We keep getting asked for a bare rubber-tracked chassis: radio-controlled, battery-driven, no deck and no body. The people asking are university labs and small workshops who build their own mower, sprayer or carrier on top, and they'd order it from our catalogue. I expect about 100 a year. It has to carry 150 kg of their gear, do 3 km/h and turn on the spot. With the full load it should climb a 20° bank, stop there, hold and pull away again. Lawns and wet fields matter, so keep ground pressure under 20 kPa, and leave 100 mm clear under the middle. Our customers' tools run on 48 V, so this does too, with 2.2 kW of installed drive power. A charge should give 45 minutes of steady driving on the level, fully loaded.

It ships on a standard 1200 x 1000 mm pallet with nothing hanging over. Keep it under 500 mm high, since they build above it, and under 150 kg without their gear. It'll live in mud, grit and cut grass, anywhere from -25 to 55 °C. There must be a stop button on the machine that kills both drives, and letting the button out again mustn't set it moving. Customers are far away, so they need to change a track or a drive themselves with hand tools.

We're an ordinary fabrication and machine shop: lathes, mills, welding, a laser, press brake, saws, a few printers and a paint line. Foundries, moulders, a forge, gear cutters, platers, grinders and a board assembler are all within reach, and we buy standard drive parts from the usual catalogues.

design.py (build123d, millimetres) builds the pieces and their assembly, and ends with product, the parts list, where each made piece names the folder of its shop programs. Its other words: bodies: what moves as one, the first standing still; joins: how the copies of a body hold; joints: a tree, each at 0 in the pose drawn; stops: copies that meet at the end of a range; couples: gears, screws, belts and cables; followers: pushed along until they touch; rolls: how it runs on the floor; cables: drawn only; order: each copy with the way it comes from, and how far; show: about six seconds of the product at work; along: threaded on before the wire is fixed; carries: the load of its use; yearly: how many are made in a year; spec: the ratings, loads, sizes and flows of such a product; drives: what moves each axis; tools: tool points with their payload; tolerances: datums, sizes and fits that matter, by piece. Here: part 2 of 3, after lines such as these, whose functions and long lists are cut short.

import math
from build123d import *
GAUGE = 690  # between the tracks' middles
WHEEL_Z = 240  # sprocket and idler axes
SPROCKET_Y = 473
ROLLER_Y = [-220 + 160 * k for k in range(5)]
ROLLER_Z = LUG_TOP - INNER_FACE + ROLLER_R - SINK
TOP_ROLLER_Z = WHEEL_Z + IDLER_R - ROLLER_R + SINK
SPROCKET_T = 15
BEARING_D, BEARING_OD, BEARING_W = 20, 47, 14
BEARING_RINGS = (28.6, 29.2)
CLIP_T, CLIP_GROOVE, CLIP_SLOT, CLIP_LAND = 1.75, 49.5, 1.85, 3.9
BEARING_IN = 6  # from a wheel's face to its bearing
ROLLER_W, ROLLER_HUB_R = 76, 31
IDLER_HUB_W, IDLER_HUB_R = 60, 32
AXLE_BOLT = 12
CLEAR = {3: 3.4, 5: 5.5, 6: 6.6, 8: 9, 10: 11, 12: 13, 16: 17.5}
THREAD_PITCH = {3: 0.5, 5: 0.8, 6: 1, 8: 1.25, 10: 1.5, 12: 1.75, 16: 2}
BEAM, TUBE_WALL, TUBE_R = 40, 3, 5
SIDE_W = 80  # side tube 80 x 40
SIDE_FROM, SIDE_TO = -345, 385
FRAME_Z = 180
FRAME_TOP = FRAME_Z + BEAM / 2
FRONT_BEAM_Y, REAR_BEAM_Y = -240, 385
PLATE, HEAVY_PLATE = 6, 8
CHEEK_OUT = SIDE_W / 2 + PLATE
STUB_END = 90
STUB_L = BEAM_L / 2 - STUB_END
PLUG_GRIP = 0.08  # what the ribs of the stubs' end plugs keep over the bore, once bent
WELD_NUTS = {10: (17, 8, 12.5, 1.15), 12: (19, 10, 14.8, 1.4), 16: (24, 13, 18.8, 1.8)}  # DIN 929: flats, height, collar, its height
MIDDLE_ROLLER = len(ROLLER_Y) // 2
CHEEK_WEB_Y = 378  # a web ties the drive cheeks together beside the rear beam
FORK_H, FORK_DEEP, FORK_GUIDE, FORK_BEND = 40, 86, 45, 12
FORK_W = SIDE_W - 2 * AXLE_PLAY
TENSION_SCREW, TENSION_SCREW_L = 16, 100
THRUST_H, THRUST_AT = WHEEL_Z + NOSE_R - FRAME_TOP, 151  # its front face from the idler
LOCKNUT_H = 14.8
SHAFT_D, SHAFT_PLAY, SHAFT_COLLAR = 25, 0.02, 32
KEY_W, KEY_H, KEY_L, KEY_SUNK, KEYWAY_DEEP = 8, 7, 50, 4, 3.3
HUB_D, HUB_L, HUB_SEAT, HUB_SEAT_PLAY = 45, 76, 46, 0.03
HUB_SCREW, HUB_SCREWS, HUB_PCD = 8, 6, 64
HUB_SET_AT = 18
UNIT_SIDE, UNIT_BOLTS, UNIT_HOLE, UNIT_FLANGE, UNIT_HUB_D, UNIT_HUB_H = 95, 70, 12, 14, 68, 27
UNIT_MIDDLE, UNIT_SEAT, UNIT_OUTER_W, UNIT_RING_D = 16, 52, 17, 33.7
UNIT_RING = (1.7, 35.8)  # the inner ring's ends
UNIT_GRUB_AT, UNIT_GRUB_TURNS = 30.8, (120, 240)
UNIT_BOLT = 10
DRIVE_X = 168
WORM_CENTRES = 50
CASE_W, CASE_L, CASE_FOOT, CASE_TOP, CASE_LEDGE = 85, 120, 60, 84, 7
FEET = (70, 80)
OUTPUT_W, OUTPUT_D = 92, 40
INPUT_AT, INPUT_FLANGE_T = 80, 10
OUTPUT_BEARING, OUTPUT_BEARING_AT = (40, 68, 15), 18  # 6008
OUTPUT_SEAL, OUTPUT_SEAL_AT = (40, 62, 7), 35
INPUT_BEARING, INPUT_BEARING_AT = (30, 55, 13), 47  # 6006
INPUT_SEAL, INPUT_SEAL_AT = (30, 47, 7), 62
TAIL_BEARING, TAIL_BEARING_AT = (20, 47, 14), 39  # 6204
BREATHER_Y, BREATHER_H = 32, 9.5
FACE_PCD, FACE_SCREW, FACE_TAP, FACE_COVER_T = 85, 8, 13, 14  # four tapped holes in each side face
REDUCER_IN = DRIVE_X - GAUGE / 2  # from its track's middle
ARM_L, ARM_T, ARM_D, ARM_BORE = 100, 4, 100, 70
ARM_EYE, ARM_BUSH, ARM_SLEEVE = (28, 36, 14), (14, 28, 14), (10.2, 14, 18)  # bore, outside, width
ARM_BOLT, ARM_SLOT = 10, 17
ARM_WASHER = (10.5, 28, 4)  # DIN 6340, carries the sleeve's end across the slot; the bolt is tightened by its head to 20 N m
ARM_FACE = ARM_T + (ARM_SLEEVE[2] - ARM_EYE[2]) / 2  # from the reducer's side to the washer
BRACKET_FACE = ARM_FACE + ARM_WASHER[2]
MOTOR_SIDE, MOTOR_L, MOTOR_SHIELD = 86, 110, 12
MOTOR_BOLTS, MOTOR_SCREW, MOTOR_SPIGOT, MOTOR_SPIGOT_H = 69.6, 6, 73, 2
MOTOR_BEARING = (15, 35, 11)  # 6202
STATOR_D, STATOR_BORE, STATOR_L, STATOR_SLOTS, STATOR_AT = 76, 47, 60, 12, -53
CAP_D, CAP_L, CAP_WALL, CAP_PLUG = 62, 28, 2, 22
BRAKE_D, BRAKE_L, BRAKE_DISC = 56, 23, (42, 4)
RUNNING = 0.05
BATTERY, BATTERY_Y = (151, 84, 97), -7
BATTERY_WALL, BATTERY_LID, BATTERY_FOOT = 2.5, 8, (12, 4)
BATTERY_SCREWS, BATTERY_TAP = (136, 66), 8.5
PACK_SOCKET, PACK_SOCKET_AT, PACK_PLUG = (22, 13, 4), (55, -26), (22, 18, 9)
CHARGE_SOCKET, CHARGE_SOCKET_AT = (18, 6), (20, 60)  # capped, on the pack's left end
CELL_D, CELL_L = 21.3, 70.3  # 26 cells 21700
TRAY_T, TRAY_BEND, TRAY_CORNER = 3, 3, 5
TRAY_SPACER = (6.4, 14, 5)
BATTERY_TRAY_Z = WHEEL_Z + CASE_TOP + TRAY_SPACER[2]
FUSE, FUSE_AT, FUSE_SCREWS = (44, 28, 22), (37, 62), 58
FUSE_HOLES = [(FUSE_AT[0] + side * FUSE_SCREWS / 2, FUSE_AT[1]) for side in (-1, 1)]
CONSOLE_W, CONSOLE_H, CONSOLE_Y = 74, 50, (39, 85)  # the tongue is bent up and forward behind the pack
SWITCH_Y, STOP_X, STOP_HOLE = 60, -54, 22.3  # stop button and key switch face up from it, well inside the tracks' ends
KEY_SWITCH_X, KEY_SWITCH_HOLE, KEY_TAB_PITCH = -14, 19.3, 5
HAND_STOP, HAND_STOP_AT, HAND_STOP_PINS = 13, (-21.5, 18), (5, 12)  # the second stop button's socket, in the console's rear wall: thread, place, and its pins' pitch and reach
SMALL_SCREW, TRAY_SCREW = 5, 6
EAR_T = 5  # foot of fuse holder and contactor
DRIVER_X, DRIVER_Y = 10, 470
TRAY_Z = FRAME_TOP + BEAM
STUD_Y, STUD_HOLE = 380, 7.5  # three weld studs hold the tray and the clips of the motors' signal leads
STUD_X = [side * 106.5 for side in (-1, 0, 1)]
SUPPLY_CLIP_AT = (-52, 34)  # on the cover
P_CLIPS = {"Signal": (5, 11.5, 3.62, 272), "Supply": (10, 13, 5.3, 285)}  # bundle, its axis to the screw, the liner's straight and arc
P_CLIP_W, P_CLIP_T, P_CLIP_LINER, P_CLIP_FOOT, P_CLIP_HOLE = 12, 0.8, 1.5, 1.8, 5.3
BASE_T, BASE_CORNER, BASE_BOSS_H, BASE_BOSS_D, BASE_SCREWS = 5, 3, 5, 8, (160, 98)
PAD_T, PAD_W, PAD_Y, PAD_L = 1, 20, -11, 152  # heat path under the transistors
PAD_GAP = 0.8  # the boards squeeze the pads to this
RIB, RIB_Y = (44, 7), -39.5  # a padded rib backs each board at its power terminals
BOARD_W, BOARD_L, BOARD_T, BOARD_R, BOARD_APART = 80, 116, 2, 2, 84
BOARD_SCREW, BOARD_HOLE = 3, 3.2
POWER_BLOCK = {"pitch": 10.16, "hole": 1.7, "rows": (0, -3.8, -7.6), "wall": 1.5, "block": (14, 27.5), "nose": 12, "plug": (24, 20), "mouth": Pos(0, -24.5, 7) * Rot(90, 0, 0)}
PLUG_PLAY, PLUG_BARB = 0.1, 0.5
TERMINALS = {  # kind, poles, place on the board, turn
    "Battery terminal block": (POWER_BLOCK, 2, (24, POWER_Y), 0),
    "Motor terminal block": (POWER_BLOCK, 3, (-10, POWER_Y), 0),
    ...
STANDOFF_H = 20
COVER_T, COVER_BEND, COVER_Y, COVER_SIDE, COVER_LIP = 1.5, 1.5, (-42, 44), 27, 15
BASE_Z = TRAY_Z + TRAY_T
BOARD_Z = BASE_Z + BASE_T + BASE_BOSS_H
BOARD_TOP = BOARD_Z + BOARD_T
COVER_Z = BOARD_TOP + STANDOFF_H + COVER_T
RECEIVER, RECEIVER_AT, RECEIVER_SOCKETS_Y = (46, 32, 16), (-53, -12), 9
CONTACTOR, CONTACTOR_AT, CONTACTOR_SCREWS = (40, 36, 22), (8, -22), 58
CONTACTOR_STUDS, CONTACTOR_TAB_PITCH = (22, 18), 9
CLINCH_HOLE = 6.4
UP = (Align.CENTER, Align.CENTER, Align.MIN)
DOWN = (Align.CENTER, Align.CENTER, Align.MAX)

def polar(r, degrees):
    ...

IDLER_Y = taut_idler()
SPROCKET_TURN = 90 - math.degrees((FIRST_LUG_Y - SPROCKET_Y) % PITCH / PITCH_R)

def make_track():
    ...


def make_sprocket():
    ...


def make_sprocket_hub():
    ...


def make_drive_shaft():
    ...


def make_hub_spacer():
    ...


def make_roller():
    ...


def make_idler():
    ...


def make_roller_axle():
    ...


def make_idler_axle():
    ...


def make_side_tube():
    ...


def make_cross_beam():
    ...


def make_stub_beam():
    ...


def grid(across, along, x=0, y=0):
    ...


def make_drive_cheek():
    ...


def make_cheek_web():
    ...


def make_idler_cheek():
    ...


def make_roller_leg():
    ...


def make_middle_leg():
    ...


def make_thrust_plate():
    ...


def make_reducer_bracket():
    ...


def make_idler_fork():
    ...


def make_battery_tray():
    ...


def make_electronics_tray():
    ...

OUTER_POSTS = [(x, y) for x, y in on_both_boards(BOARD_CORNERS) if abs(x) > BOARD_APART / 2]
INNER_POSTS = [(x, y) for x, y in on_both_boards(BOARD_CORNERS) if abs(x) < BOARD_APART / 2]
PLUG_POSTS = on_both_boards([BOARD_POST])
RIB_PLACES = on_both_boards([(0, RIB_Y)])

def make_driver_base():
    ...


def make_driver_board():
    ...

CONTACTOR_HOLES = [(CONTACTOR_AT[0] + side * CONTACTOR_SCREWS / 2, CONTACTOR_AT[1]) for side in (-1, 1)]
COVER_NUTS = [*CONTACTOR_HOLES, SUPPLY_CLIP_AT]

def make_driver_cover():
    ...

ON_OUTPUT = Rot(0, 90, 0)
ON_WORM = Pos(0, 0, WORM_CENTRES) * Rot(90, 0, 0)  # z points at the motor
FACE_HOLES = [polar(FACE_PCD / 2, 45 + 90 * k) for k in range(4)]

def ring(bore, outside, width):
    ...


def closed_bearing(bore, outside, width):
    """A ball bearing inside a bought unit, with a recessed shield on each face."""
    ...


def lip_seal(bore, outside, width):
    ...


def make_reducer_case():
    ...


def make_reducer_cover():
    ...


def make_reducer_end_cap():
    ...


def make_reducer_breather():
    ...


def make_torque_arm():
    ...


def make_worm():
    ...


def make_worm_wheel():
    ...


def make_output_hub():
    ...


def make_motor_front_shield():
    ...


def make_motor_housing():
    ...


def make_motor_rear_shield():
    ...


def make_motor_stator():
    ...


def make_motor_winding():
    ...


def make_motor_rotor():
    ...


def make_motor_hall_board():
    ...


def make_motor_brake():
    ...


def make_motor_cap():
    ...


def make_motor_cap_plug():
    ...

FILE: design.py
def make_bearing_unit_housing():
    with BuildPart() as housing:
        with BuildSketch():
            RectangleRounded(UNIT_SIDE, UNIT_SIDE, (UNIT_SIDE - UNIT_BOLTS) / 2)
        extrude(amount=UNIT_FLANGE)
        fillet(housing.edges().group_by(Axis.Z)[-1], 1)
        with Locations((0, 0, UNIT_FLANGE)):
            Cone(UNIT_HUB_D / 2, 0.46 * UNIT_HUB_D, UNIT_HUB_H - UNIT_FLANGE, align=UP)
        with Locations(Pos(0, 0, (UNIT_FLANGE + UNIT_HUB_H) / 2 + 1) * ON_OUTPUT):  # grease nipple
            Cylinder(3.5, UNIT_HUB_D / 2 + 4, align=UP)
            Cylinder(2.2, UNIT_HUB_D / 2 + 8, align=UP)
        with Locations((0, 0, UNIT_MIDDLE)):
            Sphere(UNIT_SEAT / 2 + RUNNING, mode=Mode.SUBTRACT)
        Cylinder(0.42 * UNIT_SIDE, 0.7 * UNIT_FLANGE, mode=Mode.SUBTRACT)
        with Locations(*grid(UNIT_BOLTS, UNIT_BOLTS)):
            Hole(UNIT_HOLE / 2)
    return housing.part


def make_bearing_unit_outer_ring():
    with BuildPart() as outer:
        with Locations((0, 0, UNIT_MIDDLE)):
            Sphere(UNIT_SEAT / 2)
            Cylinder(UNIT_SEAT, UNIT_OUTER_W, mode=Mode.INTERSECT)
            Hole(UNIT_RING_D / 2 + RUNNING)
    return outer.part


GRUB, GRUB_L = 6, 5
GRUB_PLACES = [Rot(0, 0, turn) * Pos((SHAFT_D - SHAFT_PLAY) / 2 + GRUB_L, 0, UNIT_GRUB_AT) * ON_OUTPUT for turn in UNIT_GRUB_TURNS]


def make_bearing_unit_inner_ring():
    with BuildPart() as inner:
        with Locations((0, 0, UNIT_RING[0])):
            Cylinder(UNIT_RING_D / 2, UNIT_RING[1] - UNIT_RING[0], align=UP)
        chamfer(inner.edges().filter_by(GeomType.CIRCLE), 0.6)
        Hole(SHAFT_D / 2)
        with Locations(*GRUB_PLACES):
            Cylinder(GRUB / 2, 2 * GRUB_L, align=DOWN, mode=Mode.SUBTRACT)
    return inner.part


def make_circlip():
    outer = CLIP_GROOVE / 2
    with BuildPart() as clip:
        with BuildSketch():
            Circle(outer)
            with Locations((0, -0.9)):
                Circle(outer - 3.5, mode=Mode.SUBTRACT)
            with Locations((-6.4, 3.9 - outer), (6.4, 3.9 - outer)):  # lugs for the pliers
                Circle(2.7)
                Circle(1.25, mode=Mode.SUBTRACT)
            Rectangle(7.3, CLIP_GROOVE, align=(Align.CENTER, Align.MAX), mode=Mode.SUBTRACT)
        extrude(amount=CLIP_T)
    return clip.part


def make_key():
    with BuildPart() as key:
        with BuildSketch():
            SlotOverall(KEY_L, KEY_W)
        extrude(amount=KEY_H)
        chamfer(key.faces().filter_by(Axis.Z).edges(), 0.3)
    return key.part


def make_beam_plug():
    with BuildPart() as plug:
        with BuildSketch():
            RectangleRounded(BEAM, BEAM, TUBE_R)
        extrude(amount=5)
        fillet(plug.edges().group_by(Axis.Z)[-1], 2)
        bore = BEAM - 2 * TUBE_WALL
        Box(bore - 2.4, bore - 2.4, 13, align=DOWN)
        with BuildSketch(*[Plane.XY.offset(-3 * k) for k in (1, 2, 3, 4)]):  # ribs, which the tube bends back
            RectangleRounded(bore + PLUG_GRIP, bore + PLUG_GRIP, TUBE_R - TUBE_WALL + PLUG_GRIP / 2)
        extrude(amount=0.9)
        Box(bore - 5.6, bore - 5.6, 13, align=DOWN, mode=Mode.SUBTRACT)
    return plug.part


def make_battery_case():
    (length, width, height), (foot_d, foot) = BATTERY, BATTERY_FOOT
    with BuildPart() as case:
        with BuildSketch(Plane.XY.offset(foot)):
            RectangleRounded(length, width, 3)
        extrude(amount=height - BATTERY_LID - foot)
        with Locations((0, 0, foot + BATTERY_WALL)):
            Box(length - 2 * BATTERY_WALL, width - 2 * BATTERY_WALL, height, align=UP, mode=Mode.SUBTRACT)
        with Locations(*grid(*BATTERY_SCREWS)):  # feet with closed brass inserts
            Cylinder(foot_d / 2, BATTERY_TAP + 4, align=UP)
            Cylinder(SMALL_SCREW / 2, BATTERY_TAP, align=UP, mode=Mode.SUBTRACT)
    return case.part


def make_battery_lid():
    with BuildPart() as lid:
        with BuildSketch():
            RectangleRounded(*BATTERY[:2], 3)
        extrude(amount=BATTERY_LID)
        fillet(lid.edges().group_by(Axis.Z)[-1], 2)
        Box(BATTERY[0] - 2 * BATTERY_WALL, BATTERY[1] - 2 * BATTERY_WALL, BATTERY_LID - BATTERY_WALL, align=UP, mode=Mode.SUBTRACT)
    return lid.part


def make_battery_cells():
    """Two banks of thirteen cells on a nickel strip, in columns of three, four, three and three."""
    with BuildPart() as cells:
        with BuildSketch(Plane.YZ):
            for column, (count, middle) in enumerate(((3, 2), (4, 2), (3, 2), (3, 2.5))):
                with Locations(((column - 1.5) * 0.87 * CELL_D, middle * CELL_D)):
                    with GridLocations(0, CELL_D, 1, count):
                        Circle(CELL_D / 2 - 0.05)
        extrude(amount=CELL_L + 0.5, both=True)
        with Locations((0, 0, 2 * CELL_D)):
            Box(1, 3 * CELL_D, 2.8 * CELL_D)
        with Locations((0, -0.435 * CELL_D)):  # the cradle under the lowest cells
            Box(2 * CELL_L, 8, 2, align=UP)
    return cells.part


def make_battery_protection_board():
    with BuildPart() as board:
        Box(120, 34, BOARD_T, align=UP)
        Box(70, 24, 4, align=UP)
    return board.part


def keyed_nose(width, across, length, key, play):
    """A plug's nose, or the room for it, below z = 0: two corners are cut off, and a barb stands on the other side."""
    with BuildPart() as nose:
        with BuildSketch() as section:
            Rectangle(width - 2 * play, across - 2 * play)
            chamfer(section.vertices().group_by(Axis.Y)[0], key)
        extrude(amount=play - length)
        with BuildSketch(Plane.YZ):
            flank, catch = across / 2 - play, -length / 3 - play
            Polygon((flank, catch), (flank, -length + 3 * play), (flank + PLUG_BARB, catch - length / 6), (flank + PLUG_BARB, catch), align=None)
        extrude(amount=across / 4 - play, both=True)
    return nose.part


PACK_NOSE = (PACK_SOCKET[0] - 3, PACK_SOCKET[1] - 3, PACK_SOCKET[2] - 0.5, 3)


def make_battery_socket():
    room = keyed_nose(*PACK_NOSE, 0)
    with BuildPart() as socket:
        Box(*PACK_SOCKET, align=UP)
        fillet(socket.edges().filter_by(Axis.Z), 1.5)
        with Locations((0, 0, PACK_SOCKET[2])):
            add(room, mode=Mode.SUBTRACT)
    return socket.part


def make_pack_plug():
    nose = keyed_nose(*PACK_NOSE, PLUG_PLAY)
    with BuildPart() as plug:
        Box(*PACK_PLUG, align=UP)
        fillet(plug.edges().filter_by(Axis.Z), 2)
        fillet(plug.edges().group_by(Axis.Z)[-1], 1.5)
        add(nose)
    return plug.part


def make_charge_socket():
    with BuildPart() as socket:
        Cylinder(CHARGE_SOCKET[0] / 2, 2, align=UP)
        Cylinder(CHARGE_SOCKET[0] / 2 - 1.5, CHARGE_SOCKET[1], align=UP)  # its cap
        fillet(socket.edges().group_by(Axis.Z)[-1], 1)
    return socket.part


def eared_box(size, screws):
    """A moulded body on a foot with two screw holes."""
    with BuildPart() as part:
        with BuildSketch():
            RectangleRounded(*size[:2], 3)
        extrude(amount=size[2])
        fillet(part.edges().group_by(Axis.Z)[-1], 2)
        with BuildSketch():
            SlotCenterToCenter(screws, 13)
            with GridLocations(screws, 0, 2, 1):
                Circle(CLEAR[SMALL_SCREW] / 2, mode=Mode.SUBTRACT)
        extrude(amount=EAR_T)
    return part.part


def make_contactor():
    body = eared_box(CONTACTOR, CONTACTOR_SCREWS)
    with BuildPart() as contactor:
        add(body)
        with BuildSketch(Plane.XY.offset(CONTACTOR[2])):  # nuts on the main studs, and the barriers between them
            with GridLocations(*CONTACTOR_STUDS, 2, 2):
                RegularPolygon(5, 6, major_radius=False)
            Rectangle(2, CONTACTOR[1] - 6)
            Rectangle(CONTACTOR[0] - 6, 2)
        extrude(amount=9)
        with Locations((0, CONTACTOR[1] / 2, CONTACTOR[2] / 2)):  # tabs of the coil (outer) and of the holding contact (inner)
            with GridLocations(CONTACTOR_TAB_PITCH, 0, 4, 1):
                Box(4.8, 12, 0.8)
    return contactor.part


def make_receiver():
    with BuildPart() as receiver:
        Box(*RECEIVER, align=UP)
        fillet(receiver.edges().filter_by(Axis.Z), 5)
        fillet(receiver.edges().group_by(Axis.Z)[-1], 2)
        with Locations((0, RECEIVER_SOCKETS_Y, RECEIVER[2])):  # the servo sockets
            Box(26, 8, 8, mode=Mode.SUBTRACT)
    return receiver.part


def terminal_nose(name, play):
    kind, poles, *_ = TERMINALS[name]
    return keyed_nose(poles * kind["pitch"], kind["block"][0] - 2 * kind["wall"], kind["nose"], 2 * kind["wall"], play)


def terminal_block(name):
    (kind, poles, *_), room = TERMINALS[name], terminal_nose(name, 0)
    with BuildPart() as block:
        with Locations(kind["mouth"]):
            Box(poles * kind["pitch"] + 2 * kind["wall"], *kind["block"], align=DOWN)
            add(room, mode=Mode.SUBTRACT)
        with Locations(*[(0, row) for row in kind["rows"]]):
            with GridLocations(kind["pitch"], 0, poles, 1):
                Cylinder(kind["hole"] / 2 - 0.1, BOARD_T + 2, align=DOWN)
    return block.part


def terminal_plug(name):
    (kind, poles, *_), nose = TERMINALS[name], terminal_nose(name, PLUG_PLAY)
    pitch, low, (across, length) = kind["pitch"], -kind["block"][0] / 2, kind["plug"]
    with BuildPart() as plug:
        with BuildSketch(Plane.YZ):
            Polygon((low, 0), (low + across, 0), (low + across, 0.8 * length), (low + 0.7 * across, length), (low, length), align=None)
        extrude(amount=poles * pitch / 2, both=True)
        add(nose)
        with GridLocations(pitch, 0, poles, 1):
            with Locations((0, 0, length)):  # the wires' mouths
                Box(0.65 * pitch, 0.65 * pitch, length, mode=Mode.SUBTRACT)
            with Locations(Location((0, low + across, 0.4 * length), (90, 0, 0))):  # the clamp screws
                Cylinder(0.33 * pitch, 0.2 * across, mode=Mode.SUBTRACT)
                Box(0.6 * pitch, 0.1 * pitch, 0.3 * across, mode=Mode.SUBTRACT)
    return plug.part


def pad(length, width):
    with BuildPart() as part:
        Box(length, width, PAD_T, align=UP)
    return part.part


def p_clip_loop(kind):
    """Height of the bundle's axis over the clip's foot."""
    return P_CLIPS[kind][0] / 2 + P_CLIP_LINER + P_CLIP_T


def p_clip_band(kind):
    """The bundle runs along y over the origin, the screw stands at +x."""
    reach, loop, upper, bend = P_CLIPS[kind][1], p_clip_loop(kind), P_CLIP_FOOT - P_CLIP_T / 2, P_CLIP_LINER + P_CLIP_T / 2
    r, end = loop - P_CLIP_T / 2, reach + P_CLIP_W / 2
    fall = math.degrees(math.asin((loop - upper - bend) / (r + bend)))
    knee = polar(r + bend, fall)[0]
    with BuildPart() as band:
        with BuildLine(Plane.XZ) as path:
            Line((end, P_CLIP_T / 2), (0, P_CLIP_T / 2))
            CenterArc((0, loop), r, -90, -270 - fall)
            CenterArc((knee, upper + bend), bend, 180 - fall, 90 + fall)
            Line((knee, upper), (end, upper))
        with BuildSketch(Plane((end, 0, P_CLIP_T / 2), (0, 1, 0), (-1, 0, 0))):
            Rectangle(P_CLIP_W, P_CLIP_T)
        sweep(path=path.line)
        with Locations((reach, 0)):
            Hole(P_CLIP_HOLE / 2)
        fillet(band.edges().filter_by(Axis.Z).group_by(Axis.X)[-1], 0.4 * P_CLIP_W)
    return band.part


def p_clip_liner(kind):
    _, _, straight, arc = P_CLIPS[kind]
    with BuildPart() as liner:
        with BuildSketch(Plane.YZ) as section:  # a channel that grips the band's edges
            with Locations((0, (P_CLIP_T + P_CLIP_LINER - 0.8) / 2)):
                Rectangle(P_CLIP_W + 2.4, P_CLIP_T + P_CLIP_LINER + 0.8)
            with Locations((0, P_CLIP_T / 2)):
                Rectangle(P_CLIP_W + 0.1, P_CLIP_T + 0.1, mode=Mode.SUBTRACT)
            with Locations((0, -0.5)):
                Rectangle(P_CLIP_W - 4, 1.2, mode=Mode.SUBTRACT)
        extrude(amount=straight)
        revolve(section.sketch, Axis((0, 0, p_clip_loop(kind)), (0, 1, 0)), arc)
        split(bisect_by=Plane.XY)
    return liner.part


def make_weld_stud():
    with BuildPart() as stud:
        Cylinder(SMALL_SCREW / 2, 16, align=UP)
        chamfer(stud.edges().group_by(Axis.Z)[-1], 0.5)
        Cylinder(3.25, 1, align=UP)
    return stud.part


def make_stop_button_body():
    with BuildPart() as body:
        Cylinder(14.75, 11, align=UP)
        fillet(body.edges().group_by(Axis.Z)[-1], 1.2)
        Cylinder(11, 13, align=DOWN)
        with Locations((0, 0, 11)):
            Cylinder(9.15, 12, mode=Mode.SUBTRACT)
    return body.part


def make_stop_button_head():
    with BuildPart() as head:
        with Locations((0, 0, 20)):
            Cylinder(20, 19, align=UP)
        fillet(head.edges().group_by(Axis.Z)[-1], 9.5)
        fillet(head.edges().group_by(Axis.Z)[0], 1.5)
        with Locations((0, 0, 10)):
            Cylinder(9.1, 12, align=UP)
    return head.part


def make_stop_button_contacts():
    with BuildPart() as contacts:
        with Locations((0, 0, -13)):
            Box(29.5, 29.5, 6, align=DOWN)
            fillet(contacts.edges().filter_by(Axis.Z), 2)
            Box(38, 10, 30, align=DOWN)
        with Locations((-19, 0, -35), (19, 0, -35)):
            Box(12, 4.5, 4.5, mode=Mode.SUBTRACT)
    return contacts.part


def make_key_switch():
    with BuildPart() as switch:
        Cylinder(11.5, 4, align=UP)
        chamfer(switch.edges().group_by(Axis.Z)[-1], 1.5)
        Cylinder(9.5, 28, align=DOWN)
        with Locations((0, 0, 4)):
            Box(2, 9, 16, mode=Mode.SUBTRACT)
        with Locations(*[(k * KEY_TAB_PITCH, 0, -28) for k in (-1, 0, 1)]):  # common, on, start
            Box(0.8, 4.8, 8, align=DOWN)
    return switch.part


def make_hand_stop_socket():
    r, (pitch, reach) = HAND_STOP / 2, HAND_STOP_PINS
    with BuildPart() as socket:
        Cylinder(r + 2.5, 2, align=UP)
        Cylinder(r, 9, align=UP)
        Cylinder(r, 9, align=DOWN)
        with Locations((0, 0, 3)):
            Cylinder(r - 1.5, 6, align=UP, mode=Mode.SUBTRACT)
        with GridLocations(pitch, 0, 2, 1):
            Cylinder(1, 7, align=UP)
            Cylinder(1, reach, align=DOWN)
    return socket.part


def make_standoff():
    with BuildPart() as standoff:
        with BuildSketch():
            RegularPolygon(2.75, 6, major_radius=False)
        extrude(amount=STANDOFF_H)
        Cylinder(BOARD_SCREW / 2, 6, align=DOWN)
        with Locations((0, 0, STANDOFF_H)):
            Cylinder(BOARD_SCREW / 2, 8, align=DOWN, mode=Mode.SUBTRACT)
    return standoff.part


def make_clinch_nut():
    with BuildPart() as clinch:
        Cylinder(4.35, 2, align=UP)
        Cylinder(CLINCH_HOLE / 2, 0.9, align=DOWN)
        Hole(SMALL_SCREW / 2)
    return clinch.part


# Fasteners, to their standards
FLANGE_HEAD = {10: (15, 9.2, 22.3, 1.5), 12: (16, 11.5, 26.6, 1.8)}  # DIN 6921: flats, height, flange, its edge
FLANGE_NUT = {5: (8, 5, 11.8, 1), 6: (10, 6, 14.2, 1.1), 10: (15, 10, 21.8, 1.5), 12: (18, 12, 26, 1.8)}  # DIN 6923
SOCKET_HEAD = {3: (5.5, 2.5), 6: (10, 5), 8: (13, 6)}  # ISO 4762: head, key
BUTTON_HEAD = {3: (5.7, 1.65, 2), 5: (9.5, 2.75, 3), 6: (10.5, 3.3, 4), 8: (14, 4.4, 5)}  # ISO 7380: head, height, key


def hexagon(flats, height):
    with BuildPart() as part:
        with BuildSketch():
            RegularPolygon(flats / 2, 6, major_radius=False)
        extrude(amount=height)
        Cone(0.475 * flats + 1.732 * height, 0.475 * flats, height, align=UP, mode=Mode.INTERSECT)
    return part.part


def screw(d, length, head=None, top=0, key=0):
    with BuildPart() as part:
        Cylinder(d / 2, length, align=DOWN)
        chamfer(part.edges().group_by(Axis.Z)[0], min(0.12 * d, 0.6))
        if head:
            add(head)
        if key:
            with BuildSketch(Plane.XY.offset(top)):
                RegularPolygon(key / 2, 6, major_radius=False)
            extrude(amount=-0.6 * key, mode=Mode.SUBTRACT)
    return part.part


def flanged_hexagon(flats, height, flange, edge):
    body = hexagon(flats, height)
    with BuildPart() as part:
        add(body)
        Cylinder(flange / 2, edge, align=UP)
        with Locations((0, 0, edge)):
            Cone(flange / 2, flats / 2 - 0.1, 0.22 * (flange - flats), align=UP)
    return part.part


def flange_bolt(d, length):
    return screw(d, length, flanged_hexagon(*FLANGE_HEAD[d]))


def cap_screw(d, length):
    across, key = SOCKET_HEAD[d]
    with BuildPart() as head:
        Cylinder(across / 2, d, align=UP)
        chamfer(head.edges().group_by(Axis.Z)[-1], 0.1 * d)
    return screw(d, length, head.part, d, key)


def button_screw(d, length):
    across, height, key = BUTTON_HEAD[d]
    with BuildPart() as head:
        with BuildSketch(Plane.XZ):
            with BuildLine():
                Polyline((0.6 * key, height), (0, height), (0, 0), (across / 2, 0), (across / 2, 0.15 * height))
                RadiusArc((across / 2, 0.15 * height), (0.6 * key, height), -0.55 * across)
            make_face()
        revolve(axis=Axis.Z)
    return screw(d, length, head.part, height, key)


def nut(d, body):
    with BuildPart() as part:
        add(body)
        Hole(d / 2)
    return part.part


def flange_nut(d):
    return nut(d, flanged_hexagon(*FLANGE_NUT[d]))


def weld_nut(d):
    flats, height, collar, collar_h = WELD_NUTS[d]
    body = hexagon(flats, height)
    with BuildPart() as part:
        add(body)
        Cylinder(collar / 2, collar_h, align=DOWN)
        Hole(d / 2)
    return part.part


# Places. A side is -1 on the left and +1 on the right.
SIDES = (-1, 1)
FLIP = Rot(180, 0, 0)
WHEELS = [(y, ROLLER_Z) for y in ROLLER_Y] + [(ROLLER_Y[MIDDLE_ROLLER], TOP_ROLLER_Z)]
LEG_Y = [y for k, y in enumerate(ROLLER_Y[1:-1], 1) if k != MIDDLE_ROLLER]


def upright(side, offset=0, y=0):
    """A side view's plane, so far to the right of that track's middle."""
    return Plane((side * GAUGE / 2 + offset, y, 0), (0, 1, 0), (1, 0, 0)).location


def on_axis(side, y, z, turn=0):
    """In a track's middle plane, with z pointing outboard."""
    return Plane((side * GAUGE / 2, y, z), (0, *polar(1, turn)), (side, 0, 0)).location


def at_both_ends(place, apart):
    """Facing outward, inboard first."""
    return [place * FLIP * Pos(0, 0, apart), place * Pos(0, 0, apart)]


def facing_rear(x, y, z):
    return Pos(x, y, z) * Rot(-90, 0, 0)


CHEEK_PLACES = [(side, offset) for side in SIDES for offset in (-CHEEK_OUT, SIDE_W / 2)]
ROLLER_PLACES = [on_axis(side, y, z) for side in SIDES for y, z in WHEELS]
IDLER_PLACES = [on_axis(side, IDLER_Y, WHEEL_Z) for side in SIDES]
WHEEL_PLACES = [(place, ROLLER_W) for place in ROLLER_PLACES] + [(place, IDLER_HUB_W) for place in IDLER_PLACES]
BEARING_PLACES = [end for place, width in WHEEL_PLACES for end in at_both_ends(place, width / 2 - BEARING_IN - BEARING_W)]
SPINDLES = [on_axis(side, SPROCKET_Y, WHEEL_Z, SPROCKET_TURN) for side in SIDES]
UNIT_PLACES = [end for side in SIDES for end in at_both_ends(on_axis(side, SPROCKET_Y, WHEEL_Z, 90), CHEEK_OUT)]
RING_PLACES = [end for spindle in SPINDLES for end in at_both_ends(spindle, CHEEK_OUT)]
REDUCERS = [Pos(side * DRIVE_X, SPROCKET_Y, WHEEL_Z) for side in SIDES]
MOTORS = [facing_rear(side * DRIVE_X, SPROCKET_Y - INPUT_AT, WHEEL_Z + WORM_CENTRES) * Rot(0, 0, turn) for side, turn in zip(SIDES, (90, 180))]
ARM_PLACES = [on_axis(side, SPROCKET_Y, WHEEL_Z, -90) * Pos(0, 0, REDUCER_IN + CASE_W / 2) for side in SIDES]
BATTERY_TRAY = Pos(-DRIVE_X, SPROCKET_Y, BATTERY_TRAY_Z)
ON_TRAY = BATTERY_TRAY * Pos(0, 0, TRAY_T)
BATTERY_PLACE = ON_TRAY * Pos(0, BATTERY_Y)
BATTERY_FLOOR = BATTERY_PLACE * Pos(0, 0, BATTERY_FOOT[1] + BATTERY_WALL)
PACK_PLUG_PLACE = BATTERY_PLACE * Pos(*PACK_SOCKET_AT, BATTERY[2] + PACK_SOCKET[2])
FUSE_PLACE = ON_TRAY * Pos(*FUSE_AT)
DRIVER = Pos(DRIVER_X, DRIVER_Y, 0)
BOARDS = [DRIVER * Pos(side * BOARD_APART / 2, 0, BOARD_Z) for side in SIDES]
STOP_PLACE = BATTERY_TRAY * Pos(STOP_X, SWITCH_Y, CONSOLE_H)
KEY_SWITCH_PLACE = BATTERY_TRAY * Pos(KEY_SWITCH_X, SWITCH_Y, CONSOLE_H)
HAND_STOP_PLACE = BATTERY_TRAY * facing_rear(HAND_STOP_AT[0], CONSOLE_Y[1], HAND_STOP_AT[1])
CONTACTOR_PLACE = DRIVER * Pos(*CONTACTOR_AT, COVER_Z)
THRUST_Y = IDLER_Y + THRUST_AT
FORK_LEGS = [upright(side, way * (FORK_W / 2 - HEAVY_PLATE), IDLER_Y + FORK_GUIDE) * Pos(0, WHEEL_Z) * Rot(90 + 90 * way, 0, 0) for side in SIDES for way in SIDES]
STUDS = [Pos(DRIVER_X + x, STUD_Y, TRAY_Z) for x in STUD_X]
CLIP_SCREWS = {
    "Signal": [STUDS[0] * Pos(0, 0, TRAY_T) * Rot(0, 0, 180), STUDS[-1] * Pos(0, 0, TRAY_T)],
    "Supply": [DRIVER * Pos(*SUPPLY_CLIP_AT, COVER_Z) * Rot(0, 0, 90)],
}
CLIP_PLACES = {kind: [place * Pos(-P_CLIPS[kind][1], 0) for place in places] for kind, places in CLIP_SCREWS.items()}


def block_places(name):
    _, _, (x, y), turn = TERMINALS[name]
    return [board * Pos(x, y, BOARD_T) * Rot(0, 0, turn) for board in BOARDS]


def plug_places(name):
    return moved(block_places(name), TERMINALS[name][0]["mouth"])


def each(part, places):
    return [place * part for place in places]


def moved(places, *moves):
    return [place * move for place in places for move in moves]


def spots(points, z):
    return [Pos(x, y, z) for x, y in points]


POWER, PHASES, HALL, STOP_LOOP, COMMAND = TERMINALS

if __name__ == "__main__":
    short_screw, long_screw = button_screw(SMALL_SCREW, 8), button_screw(SMALL_SCREW, 10)
    board_screw = button_screw(BOARD_SCREW, 6)
    assembly = Compound(children=[
        *each(make_side_tube(), [Pos(side * GAUGE / 2, (SIDE_FROM + SIDE_TO) / 2, FRAME_Z) * Rot(0, 0, 90) for side in SIDES]),  # Side tube
        *each(make_cross_beam(), [Pos(0, FRONT_BEAM_Y, FRAME_Z), Pos(0, REAR_BEAM_Y, FRAME_Z + BEAM)]),  # Cross beam
        *each(make_weld_stud(), STUDS),  # Weld stud
        *each(make_stub_beam(), [Pos(side * (STUB_END + STUB_L / 2), REAR_BEAM_Y, FRAME_Z) for side in SIDES]),  # Stub beam
        *each(make_beam_plug(), [Pos(side * STUB_END, REAR_BEAM_Y, FRAME_Z) * Rot(0, -side * 90, 0) for side in SIDES]),  # Beam plug
        *each(make_drive_cheek(), [upright(*place) for place in CHEEK_PLACES]),  # Drive cheek
        *each(make_cheek_web(), [Pos(side * GAUGE / 2, CHEEK_WEB_Y, FRAME_TOP) * Rot(90, 0, 0) for side in SIDES]),  # Cheek web
        *each(make_idler_cheek(), [upright(*place) for place in CHEEK_PLACES]),  # Idler cheek
        *each(make_roller_leg(), [upright(*place, y) for place in CHEEK_PLACES for y in LEG_Y]),  # Roller leg
        *each(make_middle_leg(), [upright(*place, ROLLER_Y[MIDDLE_ROLLER]) for place in CHEEK_PLACES]),  # Middle leg
        *each(make_thrust_plate(), [Pos(side * GAUGE / 2, THRUST_Y + HEAVY_PLATE, FRAME_TOP) * Rot(90, 0, 0) for side in SIDES]),  # Thrust plate
        *each(weld_nut(TENSION_SCREW), [Pos(side * GAUGE / 2, THRUST_Y, WHEEL_Z) * Rot(90, 0, 0) for side in SIDES]),  # Thrust weld nut
        *each(weld_nut(UNIT_BOLT), [upright(side, offset + PLATE * (offset < 0)) * Pos(y, z) * Rot(180 * (offset > 0), 0, 0) for side, offset in CHEEK_PLACES for y, z in grid(UNIT_BOLTS, UNIT_BOLTS, SPROCKET_Y, WHEEL_Z)]),  # Cheek weld nut
        *each(make_reducer_bracket(), [upright(side, side * (REDUCER_IN + CASE_W / 2 + BRACKET_FACE) - HEAVY_PLATE * (side < 0)) for side in SIDES]),  # Reducer bracket
        *each(make_track(), [upright(side) for side in SIDES]),  # Track
        *each(make_roller(), ROLLER_PLACES),  # Roller
        *each(make_roller_axle(), ROLLER_PLACES),  # Roller axle
        *each(flange_nut(AXLE_BOLT), [end for place in ROLLER_PLACES for end in at_both_ends(place, CHEEK_OUT)]),  # Roller nut
        *each(make_idler(), IDLER_PLACES),  # Idler
        *each(make_idler_axle(), IDLER_PLACES),  # Idler axle
        *each(ring(BEARING_D, BEARING_RINGS[0], BEARING_W), BEARING_PLACES),  # Wheel bearing inner ring
        *each(ring(BEARING_RINGS[1], BEARING_OD, BEARING_W), BEARING_PLACES),  # Wheel bearing outer ring
        *each(make_circlip(), moved(BEARING_PLACES, Pos(0, 0, BEARING_W + BEARING_IN - CLIP_LAND - CLIP_SLOT))),  # Circlip
        *each(make_idler_fork(), [facing_rear(side * GAUGE / 2, IDLER_Y + FORK_DEEP, WHEEL_Z) for side in SIDES]),  # Idler fork
        *each(weld_nut(AXLE_BOLT), moved(FORK_LEGS, Rot(0, 0, 30))),  # Fork weld nut
        *each(flange_bolt(AXLE_BOLT, 30), [end for place in moved(IDLER_PLACES, Pos(), Pos(FORK_GUIDE, 0)) for end in at_both_ends(place, CHEEK_OUT)]),  # Fork clamp bolt
        *each(screw(TENSION_SCREW, TENSION_SCREW_L, hexagon(24, 10)), [facing_rear(side * GAUGE / 2, IDLER_Y + FORK_DEEP + TENSION_SCREW_L, WHEEL_Z) for side in SIDES]),  # Tension screw
        *each(nut(TENSION_SCREW, hexagon(24, LOCKNUT_H)), [facing_rear(side * GAUGE / 2, THRUST_Y + HEAVY_PLATE, WHEEL_Z) for side in SIDES]),  # Tension locknut
        *each(make_sprocket(), moved(SPINDLES, Pos(0, 0, -SPROCKET_T / 2))),  # Sprocket
        *each(make_sprocket_hub(), SPINDLES),  # Sprocket hub
        *each(cap_screw(HUB_SCREW, 25), moved(SPINDLES, *spots([polar(HUB_PCD / 2, (k + 0.5) * 360 / HUB_SCREWS) for k in range(HUB_SCREWS)], SPROCKET_T / 2))),  # Sprocket screw
        *each(screw(HUB_SCREW, 8, key=4), moved(SPINDLES, Pos(SHAFT_D / 2 - KEY_SUNK + KEY_H + 8, 0, HUB_SET_AT) * ON_OUTPUT)),  # Hub set screw
        *each(make_hub_spacer(), [end for spindle in SPINDLES for end in at_both_ends(spindle, HUB_L / 2)]),  # Hub spacer
        *each(make_drive_shaft(), SPINDLES),  # Drive shaft
        *each(make_key(), moved(SPINDLES, *[Pos(SHAFT_D / 2 - KEY_SUNK, 0, z) * ON_OUTPUT for z in (0, REDUCER_IN)])),  # Key
        *each(ring(13, 37, 3), moved(SPINDLES, Pos(0, 0, REDUCER_IN - OUTPUT_W / 2) * FLIP)),  # Shaft washer
        *each(flange_bolt(AXLE_BOLT, 25), moved(SPINDLES, Pos(0, 0, REDUCER_IN - OUTPUT_W / 2 - 3) * FLIP)),  # Shaft bolt
        *each(make_bearing_unit_housing(), UNIT_PLACES),  # Bearing unit housing
        *each(make_bearing_unit_outer_ring(), UNIT_PLACES),  # Bearing unit outer ring
        *each(make_bearing_unit_inner_ring(), RING_PLACES),  # Bearing unit inner ring
        *each(screw(GRUB, GRUB_L, key=3), moved(RING_PLACES, *GRUB_PLACES)),  # Bearing grub screw
        *each(flange_bolt(UNIT_BOLT, 30), moved(UNIT_PLACES, *spots(grid(UNIT_BOLTS, UNIT_BOLTS), UNIT_FLANGE))),  # Bearing unit bolt
        *each(make_reducer_case(), REDUCERS),  # Reducer case
        *each(make_reducer_cover(), moved(REDUCERS, ON_OUTPUT)),  # Reducer cover
        *each(make_reducer_end_cap(), moved(REDUCERS, ON_WORM * Pos(0, 0, -CASE_L / 2))),  # Reducer end cap
        *each(make_reducer_breather(), moved(REDUCERS, Pos(0, BREATHER_Y, CASE_TOP - 2.5))),  # Reducer breather
        *each(make_worm(), [reducer * ON_WORM * Rot(0, 0, turn) for reducer, turn in zip(REDUCERS, (-90, 180))]),  # Worm
        *each(make_worm_wheel(), moved(SPINDLES, Pos(0, 0, REDUCER_IN))),  # Worm wheel
        *each(make_output_hub(), moved(SPINDLES, Pos(0, 0, REDUCER_IN))),  # Reducer output hub
        *each(closed_bearing(*OUTPUT_BEARING), [end for place in moved(REDUCERS, ON_OUTPUT) for end in at_both_ends(place, OUTPUT_BEARING_AT)]),  # Reducer output bearing
        *each(lip_seal(*OUTPUT_SEAL), [end for place in moved(REDUCERS, ON_OUTPUT) for end in at_both_ends(place, OUTPUT_SEAL_AT)]),  # Reducer output seal
        *each(closed_bearing(*INPUT_BEARING), moved(REDUCERS, ON_WORM * Pos(0, 0, INPUT_BEARING_AT))),  # Worm input bearing
        *each(lip_seal(*INPUT_SEAL), moved(REDUCERS, ON_WORM * Pos(0, 0, INPUT_SEAL_AT))),  # Worm input seal
        *each(closed_bearing(*TAIL_BEARING), moved(REDUCERS, ON_WORM * FLIP * Pos(0, 0, TAIL_BEARING_AT))),  # Worm tail bearing
        *each(make_torque_arm(), ARM_PLACES),  # Torque arm
        *each(ring(*ARM_BUSH), moved(ARM_PLACES, Pos(ARM_L, 0, ARM_T) * FLIP)),  # Torque arm bush
        *each(ring(*ARM_SLEEVE), moved(ARM_PLACES, Pos(ARM_L, 0, ARM_FACE) * FLIP)),  # Torque arm sleeve
        *each(cap_screw(FACE_SCREW, 16), moved(ARM_PLACES, *spots(FACE_HOLES, ARM_T))),  # Torque arm screw
        *each(ring(*ARM_WASHER), moved(ARM_PLACES, Pos(ARM_L, 0, ARM_FACE))),  # Torque arm washer
        *each(flange_bolt(ARM_BOLT, 45), moved(ARM_PLACES, Pos(ARM_L, 0, ARM_FACE - ARM_SLEEVE[2]) * FLIP)),  # Torque arm bolt
        *each(flange_nut(ARM_BOLT), moved(ARM_PLACES, Pos(ARM_L, 0, BRACKET_FACE + HEAVY_PLATE))),  # Torque arm nut
        *each(make_motor_front_shield(), MOTORS),  # Motor front shield
        *each(make_motor_housing(), moved(MOTORS, Pos(0, 0, MOTOR_SHIELD - MOTOR_L))),  # Motor housing
        *each(make_motor_rear_shield(), moved(MOTORS, Pos(0, 0, -MOTOR_L))),  # Motor rear shield
        *each(make_motor_stator(), moved(MOTORS, Pos(0, 0, STATOR_AT))),  # Motor stator
        *each(make_motor_winding(), moved(MOTORS, Pos(0, 0, STATOR_AT))),  # Motor winding
        *each(make_motor_rotor(), MOTORS),  # Motor rotor
        *each(closed_bearing(*MOTOR_BEARING), moved(MOTORS, Pos(0, 0, -MOTOR_SHIELD), Pos(0, 0, MOTOR_SHIELD - MOTOR_L) * FLIP)),  # Motor bearing
        *each(make_motor_hall_board(), moved(MOTORS, Pos(0, 0, MOTOR_SHIELD - MOTOR_L))),  # Motor Hall sensor board
        *each(make_motor_brake(), moved(MOTORS, Pos(0, 0, -MOTOR_L))),  # Motor brake
        *each(ring(10, *BRAKE_DISC), moved(MOTORS, Pos(0, 0, -MOTOR_L - RUNNING) * FLIP)),  # Motor brake disc
        *each(make_motor_cap(), moved(MOTORS, Pos(0, 0, -MOTOR_L))),  # Motor cap
        *each(make_motor_cap_plug(), moved(MOTORS, Pos(0, 0, -MOTOR_L - CAP_L))),  # Motor cap plug
        *each(cap_screw(MOTOR_SCREW, 20), moved(MOTORS, *moved(spots(grid(MOTOR_BOLTS, MOTOR_BOLTS), -MOTOR_SHIELD), FLIP))),  # Motor screw
        BATTERY_TRAY * make_battery_tray(),  # Battery tray-1
        *each(ring(*TRAY_SPACER), moved(REDUCERS[:1], *spots(grid(*FEET), CASE_TOP))),  # Battery tray spacer
        *each(button_screw(TRAY_SCREW, 25), moved([ON_TRAY], *spots(grid(*FEET), 0))),  # Battery tray screw
        *each(flange_nut(TRAY_SCREW), moved(REDUCERS[:1], *moved(spots(grid(*FEET), CASE_TOP - CASE_LEDGE), FLIP))),  # Battery tray nut
        BATTERY_PLACE * make_battery_case(),  # Battery case-1
        BATTERY_PLACE * Pos(0, 0, BATTERY[2] - BATTERY_LID) * make_battery_lid(),  # Battery lid-1
        BATTERY_FLOOR * make_battery_cells(),  # Battery cells-1
        BATTERY_FLOOR * Pos(0, 20) * make_battery_protection_board(),  # Battery protection board-1
        BATTERY_PLACE * Pos(*PACK_SOCKET_AT, BATTERY[2]) * make_battery_socket(),  # Battery socket-1
        BATTERY_PLACE * Pos(-BATTERY[0] / 2, *CHARGE_SOCKET_AT) * Rot(0, -90, 0) * make_charge_socket(),  # Battery charge socket-1
        PACK_PLUG_PLACE * make_pack_plug(),  # Pack plug-1
        *each(long_screw, moved([BATTERY_TRAY], *moved(spots(grid(*BATTERY_SCREWS, 0, BATTERY_Y), 0), FLIP))),  # Battery screw
        FUSE_PLACE * eared_box(FUSE, FUSE_SCREWS),  # Fuse holder-1
        *each(long_screw, moved([ON_TRAY], *spots(FUSE_HOLES, EAR_T))),  # Fuse holder screw
        DRIVER * Pos(0, 0, TRAY_Z) * make_electronics_tray(),  # Electronics tray-1
        *each(nut(SMALL_SCREW, hexagon(8, 6.2)), moved(CLIP_SCREWS["Signal"], Pos(0, 0, P_CLIP_FOOT))),  # Stud nut
        STUDS[1] * Pos(0, 0, TRAY_T) * flange_nut(SMALL_SCREW),  # Stud flange nut-1
        *each(p_clip_band("Signal"), CLIP_PLACES["Signal"]),  # Signal clip band
        *each(p_clip_liner("Signal"), CLIP_PLACES["Signal"]),  # Signal clip liner
        *each(p_clip_band("Supply"), CLIP_PLACES["Supply"]),  # Supply clip band
        *each(p_clip_liner("Supply"), CLIP_PLACES["Supply"]),  # Supply clip liner
        CLIP_SCREWS["Supply"][0] * Pos(0, 0, P_CLIP_FOOT) * short_screw,  # Supply clip screw-1
        DRIVER * Pos(0, 0, BASE_Z) * make_driver_base(),  # Driver base-1

        *each(short_screw, moved([DRIVER], *moved(spots(grid(*BASE_SCREWS), TRAY_Z), FLIP))),  # Driver base screw
        DRIVER * Pos(0, PAD_Y, BOARD_Z - PAD_GAP) * pad(PAD_L, PAD_W),  # Thermal pad-1
        *each(pad(*RIB), moved([DRIVER], *spots(RIB_PLACES, BOARD_Z - PAD_GAP))),  # Rib pad
        *each(make_driver_board(), BOARDS),  # Driver board
        *each(terminal_block(POWER), block_places(POWER)),  # Battery terminal block
        *each(terminal_plug(POWER), plug_places(POWER)),  # Battery plug
        *each(terminal_block(PHASES), block_places(PHASES)),  # Motor terminal block
        *each(terminal_plug(PHASES), plug_places(PHASES)),  # Motor plug
        *each(terminal_block(HALL), block_places(HALL)),  # Hall terminal block
        *each(terminal_plug(HALL), plug_places(HALL)),  # Hall plug
        *each(terminal_block(STOP_LOOP), block_places(STOP_LOOP)),  # Stop terminal block
        *each(terminal_plug(STOP_LOOP), plug_places(STOP_LOOP)),  # Stop plug
        *each(terminal_block(COMMAND), block_places(COMMAND)),  # Command terminal block
        *each(terminal_plug(COMMAND), plug_places(COMMAND)),  # Command plug
        *each(make_standoff(), moved([DRIVER], *spots(OUTER_POSTS, BOARD_TOP))),  # Standoff
        *each(board_screw, moved([DRIVER], *spots(INNER_POSTS + PLUG_POSTS, BOARD_TOP))),  # Board screw
        DRIVER * Pos(0, 0, COVER_Z) * make_driver_cover(),  # Driver cover-1
        *each(make_clinch_nut(), moved(moved([DRIVER], *spots(COVER_NUTS, COVER_Z - COVER_T)) + moved([BATTERY_TRAY], *spots(FUSE_HOLES, 0)), FLIP)),  # Clinch nut
        *each(board_screw, moved([DRIVER], *spots(OUTER_POSTS, COVER_Z))),  # Cover screw
        CONTACTOR_PLACE * make_contactor(),  # Contactor-1
        *each(long_screw, moved([DRIVER], *spots(CONTACTOR_HOLES, COVER_Z + EAR_T))),  # Contactor screw
        DRIVER * Pos(*RECEIVER_AT, COVER_Z) * make_receiver(),  # Radio receiver-1
        STOP_PLACE * make_stop_button_body(),  # Emergency stop button body-1
        STOP_PLACE * make_stop_button_head(),  # Emergency stop button head-1
        STOP_PLACE * Pos(0, 0, -TRAY_T) * FLIP * ring(22, 29, 6),  # Emergency stop button nut-1
        STOP_PLACE * make_stop_button_contacts(),  # Emergency stop button contacts-1
        KEY_SWITCH_PLACE * make_key_switch(),  # Key switch-1
        KEY_SWITCH_PLACE * Pos(0, 0, -TRAY_T) * FLIP * nut(19, hexagon(22, 4)),  # Key switch nut-1
        HAND_STOP_PLACE * make_hand_stop_socket(),  # Hand stop socket-1
        HAND_STOP_PLACE * Pos(0, 0, -TRAY_T) * FLIP * nut(HAND_STOP, hexagon(16, 3)),  # Hand stop socket nut-1
    ])


def names(piece, block=0, size=1):
    """That block of a piece's copies."""
    return [f"{piece}-{block * size + k + 1}" for k in range(size)]


def one(piece, k=0):
    return f"{piece}-{k + 1}"


def made(piece, material, finish, *threads):
    return {piece: {"folder": piece.lower().replace(" ", "_"), "material": material, "finish": finish, **({"threads": list(threads)} if threads else {})}}


def bought(name, material, finish, grams, *threads):
    return {"bought": name, "material": material, "finish": finish, "grams": grams, **({"threads": list(threads)} if threads else {})}


def thread(d, start, end, male=False):
    return {"male": male, "d": d, "pitch": THREAD_PITCH.get(d, 1.5), "from": list(start), "to": list(end)}


def flange_nut_entry(d, finish, grams):
    return bought(f"serrated flange nut M{d}, class 8, zinc plated, DIN 6923", "steel, class 8", finish, grams, thread(d, (0, 0, 0), (0, 0, d)))


def weld_nut_entry(d, finish, grams):
    _, height, _, collar_h = WELD_NUTS[d]
    return bought(f"hexagon weld nut DIN 929 M{d}, unplated", MILD, finish, grams, thread(d, (0, 0, -collar_h), (0, 0, height)))


def terminal_entries(name, block, plug):
    kind, poles, *_ = TERMINALS[name]
    size = f"{poles} poles, {kind['pitch']} mm, keyed and latching, " + ("16 mm2, 76 A" if kind is POWER_BLOCK else "1.5 mm2, 8 A")
    return {name: bought(f"pcb terminal block for a plug, {size}", "PA6 V0", GREEN, block), PLUGS[name]: bought(f"screw terminal plug, {size}", "PA6 V0", GREEN, plug)}


def p_clip_entries(kind, band, liner):
    name = f"P-clip {P_CLIPS[kind][0]} mm, band {P_CLIP_W} wide, rubber-lined steel, M5"
    return {f"{kind} clip band": bought(name, "zinc steel", "zinc steel", band), f"{kind} clip liner": {**bought(name, "rubber", "black rubber", liner), "flexible": True}}


def flange_bolt_entry(d, length, grams):
    return bought(f"hex flange bolt M{d} x {length}, class 8.8, black zinc flake, DIN 6921, with thread lock", "steel, class 8.8", BLACK, grams, thread(d, (0, 0, -2 * THREAD_PITCH[d]), (0, 0, -length), True))


# N m at a sprocket, behind the 30:1 worm. Running, it is 77% efficient: 3.5 and 5 N m at the motor. From rest it is 44%: 6.5 N m (50 A, 2 s) starts 86 N m.
# The firmware keeps to the reducer's catalogue curve: the rated torque up to 280 deg/s, falling to 64 N m at full speed, and the peak for 2 s.
# The duty is short-time: one charge at full load lasts 14 minutes, and warms a reducer by about 50 K.
RATED_TORQUE, PEAK_TORQUE = 80, 115
STEEL, MILD, BLACK, GREEN = "structural steel S355", "mild steel S235", "black paint", "#2f8f5b plastic"
BLACK_ZINC = "blackened steel"  # zinc plated and passivated black
ARM = "torque arm for NMRV 050, lever 100, with rubber bush"
REDUCER = "worm gearbox reducer NMRV 050, 30:1, 84 N m at 1400 rpm, hollow bore 25, oil bath, HNBR seals"
MOTOR = "brushless motor 86 frame, 48 V 1100 W for 15 min (S2), 3000 rpm, 3.5 N m, 7 N m peak, Hall encoder, spring-applied brake 2.5 N m 48 V, IP54"
UNIT = "four-bolt flange bearing UCF205, 25 bore, sealed, with two grub screws"
PACK = "lithium-ion battery pack 48 V 10 Ah, 60 A continuous, with thermistor, protection board that takes charge only from 0 to 45 C, power socket and charge socket"
STOP = "emergency stop mushroom switch for a 22 mm hole, twist release, 1 NC, 60 V 2 A"
KEY_SWITCH = "key switch 19 mm, off - on - start, spring return from start, 60 V 2 A"
HAND_STOP_SOCKET = "panel socket for a 13 mm hole, 2 poles, sealed, 60 V 2 A, with nut"
PAD = "thermal pad 1 mm, 3 W/mK, insulating, adhesive on one side"
PLUGS = {name: name.replace("terminal block", "plug") for name in TERMINALS}

PIECES = {
    **{k: v for piece in ("Side tube", "Cross beam", "Stub beam", "Drive cheek", "Cheek web", "Idler cheek", "Roller leg", "Middle leg", "Thrust plate", "Reducer bracket") for k, v in made(piece, STEEL, BLACK).items()},
    **made("Roller", "steel C45", BLACK),
    **made("Roller axle", "steel C45", "zinc steel"),
    **made("Idler", "ductile iron", BLACK),
    **made("Idler fork", STEEL, BLACK_ZINC),
    **made("Idler axle", "steel C45", "zinc steel"),
    **made("Sprocket", "wear steel 450 HB", BLACK),
    **made("Sprocket hub", "steel C45", BLACK_ZINC),
    **made("Hub spacer", "steel C45", BLACK_ZINC),
    **made("Drive shaft", "steel C45", BLACK_ZINC),
    **made("Battery tray", "aluminium 5052-H32", "aluminium"),
    **made("Electronics tray", STEEL, BLACK),
    **made("Driver base", "aluminium 6061-T6", "black anodised aluminium"),
    **made("Driver board", "FR4", "green"),
    **made("Driver cover", "steel DC01", "dark grey paint"),
    "Track": bought("endless rubber track 150 x 50 x 50, with forged steel cores and steel cords", "rubber NR", "#33383e rubber", 14800),
    "Beam plug": bought("tube end plug for tube 40 x 40 x 3", "polyethylene", "black plastic", 9),
    "Thrust weld nut": weld_nut_entry(TENSION_SCREW, BLACK, 29),
    "Cheek weld nut": weld_nut_entry(UNIT_BOLT, BLACK, 10),
    "Fork weld nut": weld_nut_entry(AXLE_BOLT, BLACK_ZINC, 14),
    "Weld stud": bought("weld stud M5 x 16, ISO 13918 PT, steel 4.8, copper plated", MILD, "copper plated steel", 2.1, thread(SMALL_SCREW, (0, 0, 2), (0, 0, 16), True)),
    "Roller nut": flange_nut_entry(AXLE_BOLT, BLACK_ZINC, 22.3),
    "Fork clamp bolt": flange_bolt_entry(AXLE_BOLT, 30, 49.5),
    "Shaft bolt": flange_bolt_entry(AXLE_BOLT, 25, 45),
    "Bearing unit bolt": flange_bolt_entry(UNIT_BOLT, 30, 32.6),
    "Torque arm": bought(ARM, MILD, "zinc steel", 247),
    "Torque arm bush": bought(ARM, "rubber NR", "black rubber", 7.5),
    "Torque arm sleeve": bought(ARM, MILD, "zinc steel", 10),
    "Torque arm washer": bought("heavy washer DIN 6340 M10, 28 x 4, hardened, zinc flake", "steel C45", "zinc steel", 16.6),
    "Torque arm bolt": flange_bolt_entry(ARM_BOLT, 45, 41.9),
    "Torque arm nut": flange_nut_entry(ARM_BOLT, "zinc steel", 13),
    "Battery tray spacer": bought("insulating spacer M6 x 5, outside 14", "phenolic laminate", "brown plastic", 0.85),
    "Battery tray nut": flange_nut_entry(TRAY_SCREW, "zinc steel", 3.8),
    "Wheel bearing inner ring": {"bought": "BEARING 6204"},
    "Wheel bearing outer ring": {"bought": "BEARING 6204"},
    "Circlip": bought("bore circlip DIN 472 47 x 1.75, groove 49.5 x 1.85", "spring steel", "blackened spring steel", 6.5),
    "Tension screw": {"bought": f"ISO4017 M{TENSION_SCREW}x{TENSION_SCREW_L}"},
    "Tension locknut": {"bought": "ISO4032 M16"},
    # Screws that go into tapped holes are set with medium thread lock; the battery's have a nylon patch, which spares its case.
    "Sprocket screw": {"bought": "ISO4762 M8x25"},
    "Hub set screw": {"bought": "ISO4026 M8x8"},
    "Bearing grub screw": {"bought": "ISO4026 M6x5"},
    "Motor screw": {"bought": "ISO4762 M6x20"},
    "Torque arm screw": {"bought": "ISO4762 M8x16"},
    "Battery tray screw": {"bought": "ISO7380 M6x25"},
    "Battery screw": {"bought": "ISO7380 M5x10"},
    "Contactor screw": {"bought": "ISO7380 M5x10"},
    "Fuse holder screw": {"bought": "ISO7380 M5x10"},
    "Driver base screw": {"bought": "ISO7380 M5x8"},
    "Stud nut": {"bought": "ISO7040 M5"},
    "Stud flange nut": flange_nut_entry(SMALL_SCREW, "zinc steel", 1.9),
    "Supply clip screw": {"bought": "ISO7380 M5x8"},
    **p_clip_entries("Signal", 4.2, 0.6),
    **p_clip_entries("Supply", 5.4, 1.1),
    "Board screw": {"bought": "ISO7380 M3x6"},
    "Cover screw": {"bought": "ISO7380 M3x6"},
    "Clinch nut": {"bought": "CLINCH M5"},
    "Key": bought("parallel key DIN6885 A 8 x 7 x 50, steel C45", "steel C45", "bright steel", 21.2),
    "Shaft washer": bought("large or penny washer ISO7093 M12, 37 x 3, zinc steel", "mild steel", "zinc steel", 22.2),
    "Standoff": bought("brass hexagon spacer M3 x 20, one end male", "brass", "brass", 4.3, thread(BOARD_SCREW, (0, 0, 0), (0, 0, -6), True), thread(BOARD_SCREW, (0, 0, STANDOFF_H), (0, 0, STANDOFF_H - 8))),
    "Bearing unit housing": bought(UNIT, "cast iron", BLACK, 640),
    "Bearing unit outer ring": bought(UNIT, "bearing steel 100Cr6 with rubber seals", "bright steel", 105),
    "Bearing unit inner ring": bought(UNIT, "bearing steel 100Cr6", "bright steel", 86, *[thread(GRUB, (*polar(UNIT_RING_D / 2, turn), UNIT_GRUB_AT), (*polar(SHAFT_D / 2, turn), UNIT_GRUB_AT)) for turn in UNIT_GRUB_TURNS]),
    "Reducer case": bought(REDUCER, "aluminium A380", "#d5dbe2 paint", 1350, *[thread(MOTOR_SCREW, (x, -INPUT_AT, z), (x, INPUT_FLANGE_T - INPUT_AT, z)) for x, z in grid(MOTOR_BOLTS, MOTOR_BOLTS, 0, WORM_CENTRES)], *[thread(FACE_SCREW, (-CASE_W / 2, y, z), (FACE_TAP - CASE_W / 2, y, z)) for y, z in FACE_HOLES]),
    "Reducer cover": bought(REDUCER, "aluminium A380", "#d5dbe2 paint", 210, *[thread(FACE_SCREW, (x, y, CASE_W / 2), (x, y, CASE_W / 2 - FACE_TAP)) for x, y in FACE_HOLES]),
    "Reducer end cap": bought(REDUCER, "rubber HNBR", "black rubber", 15),
    "Reducer breather": bought(REDUCER, "brass", "brass", 12),
    "Worm": bought(REDUCER, "case-hardening steel 16MnCr5", "bright steel", 460),
    "Worm wheel": bought(REDUCER, "phosphor bronze", "bronze", 560),
    "Reducer output hub": bought(REDUCER, "ductile iron", "bright steel", 640),
    "Reducer output bearing": bought(REDUCER, "bearing steel 100Cr6", "bright steel", 190),
    "Reducer output seal": bought(REDUCER, "rubber HNBR", "black rubber", 20),
    "Worm input bearing": bought(REDUCER, "bearing steel 100Cr6", "bright steel", 115),
    "Worm input seal": bought(REDUCER, "rubber HNBR", "black rubber", 12),
    "Worm tail bearing": bought(REDUCER, "bearing steel 100Cr6", "bright steel", 105),
    "Motor front shield": bought(MOTOR, "aluminium A380", BLACK, 220),
    "Motor housing": bought(MOTOR, "aluminium 6063-T6", BLACK, 480),
    "Motor rear shield": bought(MOTOR, "aluminium A380", BLACK, 180),
    "Motor stator": bought(MOTOR, "electrical steel M270-35A", "bright steel", 920),
    "Motor winding": bought(MOTOR, "copper", "copper", 540),
    "Motor rotor": bought(MOTOR, "steel C45 with NdFeB magnets", "bright steel", 900),
    "Motor bearing": bought(MOTOR, "bearing steel 100Cr6", "bright steel", 45),
    "Motor Hall sensor board": bought(MOTOR, "FR4", "green plastic", 10),
    "Motor brake": bought(MOTOR, MILD, "zinc steel", 380),
    "Motor brake disc": bought(MOTOR, "phenolic laminate", "brown plastic", 20),
    "Motor cap": bought(MOTOR, "aluminium A380", BLACK, 50),
    "Motor cap plug": bought(MOTOR, "PA6", "white plastic", 2),
    "Battery case": bought(PACK, "ABS V0", "#3d9cc4 plastic", 170, *[thread(SMALL_SCREW, (x, y, 0), (x, y, BATTERY_TAP)) for x, y in grid(*BATTERY_SCREWS)]),
    "Battery lid": bought(PACK, "ABS V0", "#e4e8ea plastic", 42),
    "Battery cells": bought(PACK, "steel", "green plastic", 1900),
    "Battery protection board": bought(PACK, "FR4", "green plastic", 60),
    "Battery socket": bought(PACK, "PA6 V0", "red plastic", 2),
    "Battery charge socket": bought(PACK, "PA6 V0", "black plastic", 4),
    "Pack plug": bought("battery plug, 2 poles, keyed and latching, angled, 10 mm2, 90 A", "PA6 V0", "red plastic", 12),
    "Fuse holder": bought("fuse holder 58 V with two 30 A branch fuses, a 2 A control fuse and a minus bus", "PA6-GF30 V0", "black plastic", 55),
    "Contactor": bought("DC contactor, 2 poles 40 A, with auxiliary contact 1 NO, coil 48 V 2 W, precharge and coil diode", "PBT-GF30 V0", "#5b8fc7 plastic", 110),
    "Radio receiver": bought("radio receiver 2.4 GHz, 9 channels, 5 V 0.1 A, with failsafe", "ABS", "white plastic", 15),
    "Thermal pad": bought(PAD, "silicone", "grey rubber", 6),
    "Rib pad": bought(PAD, "silicone", "grey rubber", 0.7),
    **terminal_entries(POWER, 11, 16),
    **terminal_entries(PHASES, 16, 24),
    **terminal_entries(HALL, 2, 4.8),
    **terminal_entries(STOP_LOOP, 0.7, 1.4),
    **terminal_entries(COMMAND, 0.9, 2),
    "Emergency stop button body": bought(STOP, "PA6", "yellow plastic", 14, thread(22, (0, 0, -13), (0, 0, -0.5), True)),
    "Emergency stop button head": bought(STOP, "PA6", "red plastic", 14),
    "Emergency stop button nut": bought(STOP, "PA6", "grey plastic", 4, thread(22, (0, 0, 0), (0, 0, 6))),
    "Emergency stop button contacts": bought(STOP, "PA6", "grey plastic", 18),
    "Key switch": bought(KEY_SWITCH, "zinc", "chrome", 35, thread(19, (0, 0, -0.5), (0, 0, -14), True)),
    "Key switch nut": bought(KEY_SWITCH, "brass", "chrome", 4, thread(19, (0, 0, 0), (0, 0, 4))),
    "Hand stop socket": bought(HAND_STOP_SOCKET, "PA6", "black plastic", 6, thread(HAND_STOP, (0, 0, -0.5), (0, 0, -9), True)),
    "Hand stop socket nut": bought(HAND_STOP_SOCKET, "PA6", "black plastic", 0.5, thread(HAND_STOP, (0, 0, 0), (0, 0, 3))),
}

FRONT_BEAM, REAR_BEAM = names("Cross beam", 0, 2)
BODIES, JOINS, JOINTS, COUPLES, FOLLOWERS, STOPS, DRIVES, ORDER = {"frame": [FRONT_BEAM]}, [], [], [], [], [], [], []
X, Y, Z = Vector(1, 0, 0), Vector(0, 1, 0), Vector(0, 0, 1)


def put(copies, way=None, travel=0):
    step = {"put": [copies] if isinstance(copies, str) else copies}
    return {**step, "from": list(way), "travel": travel} if way else step
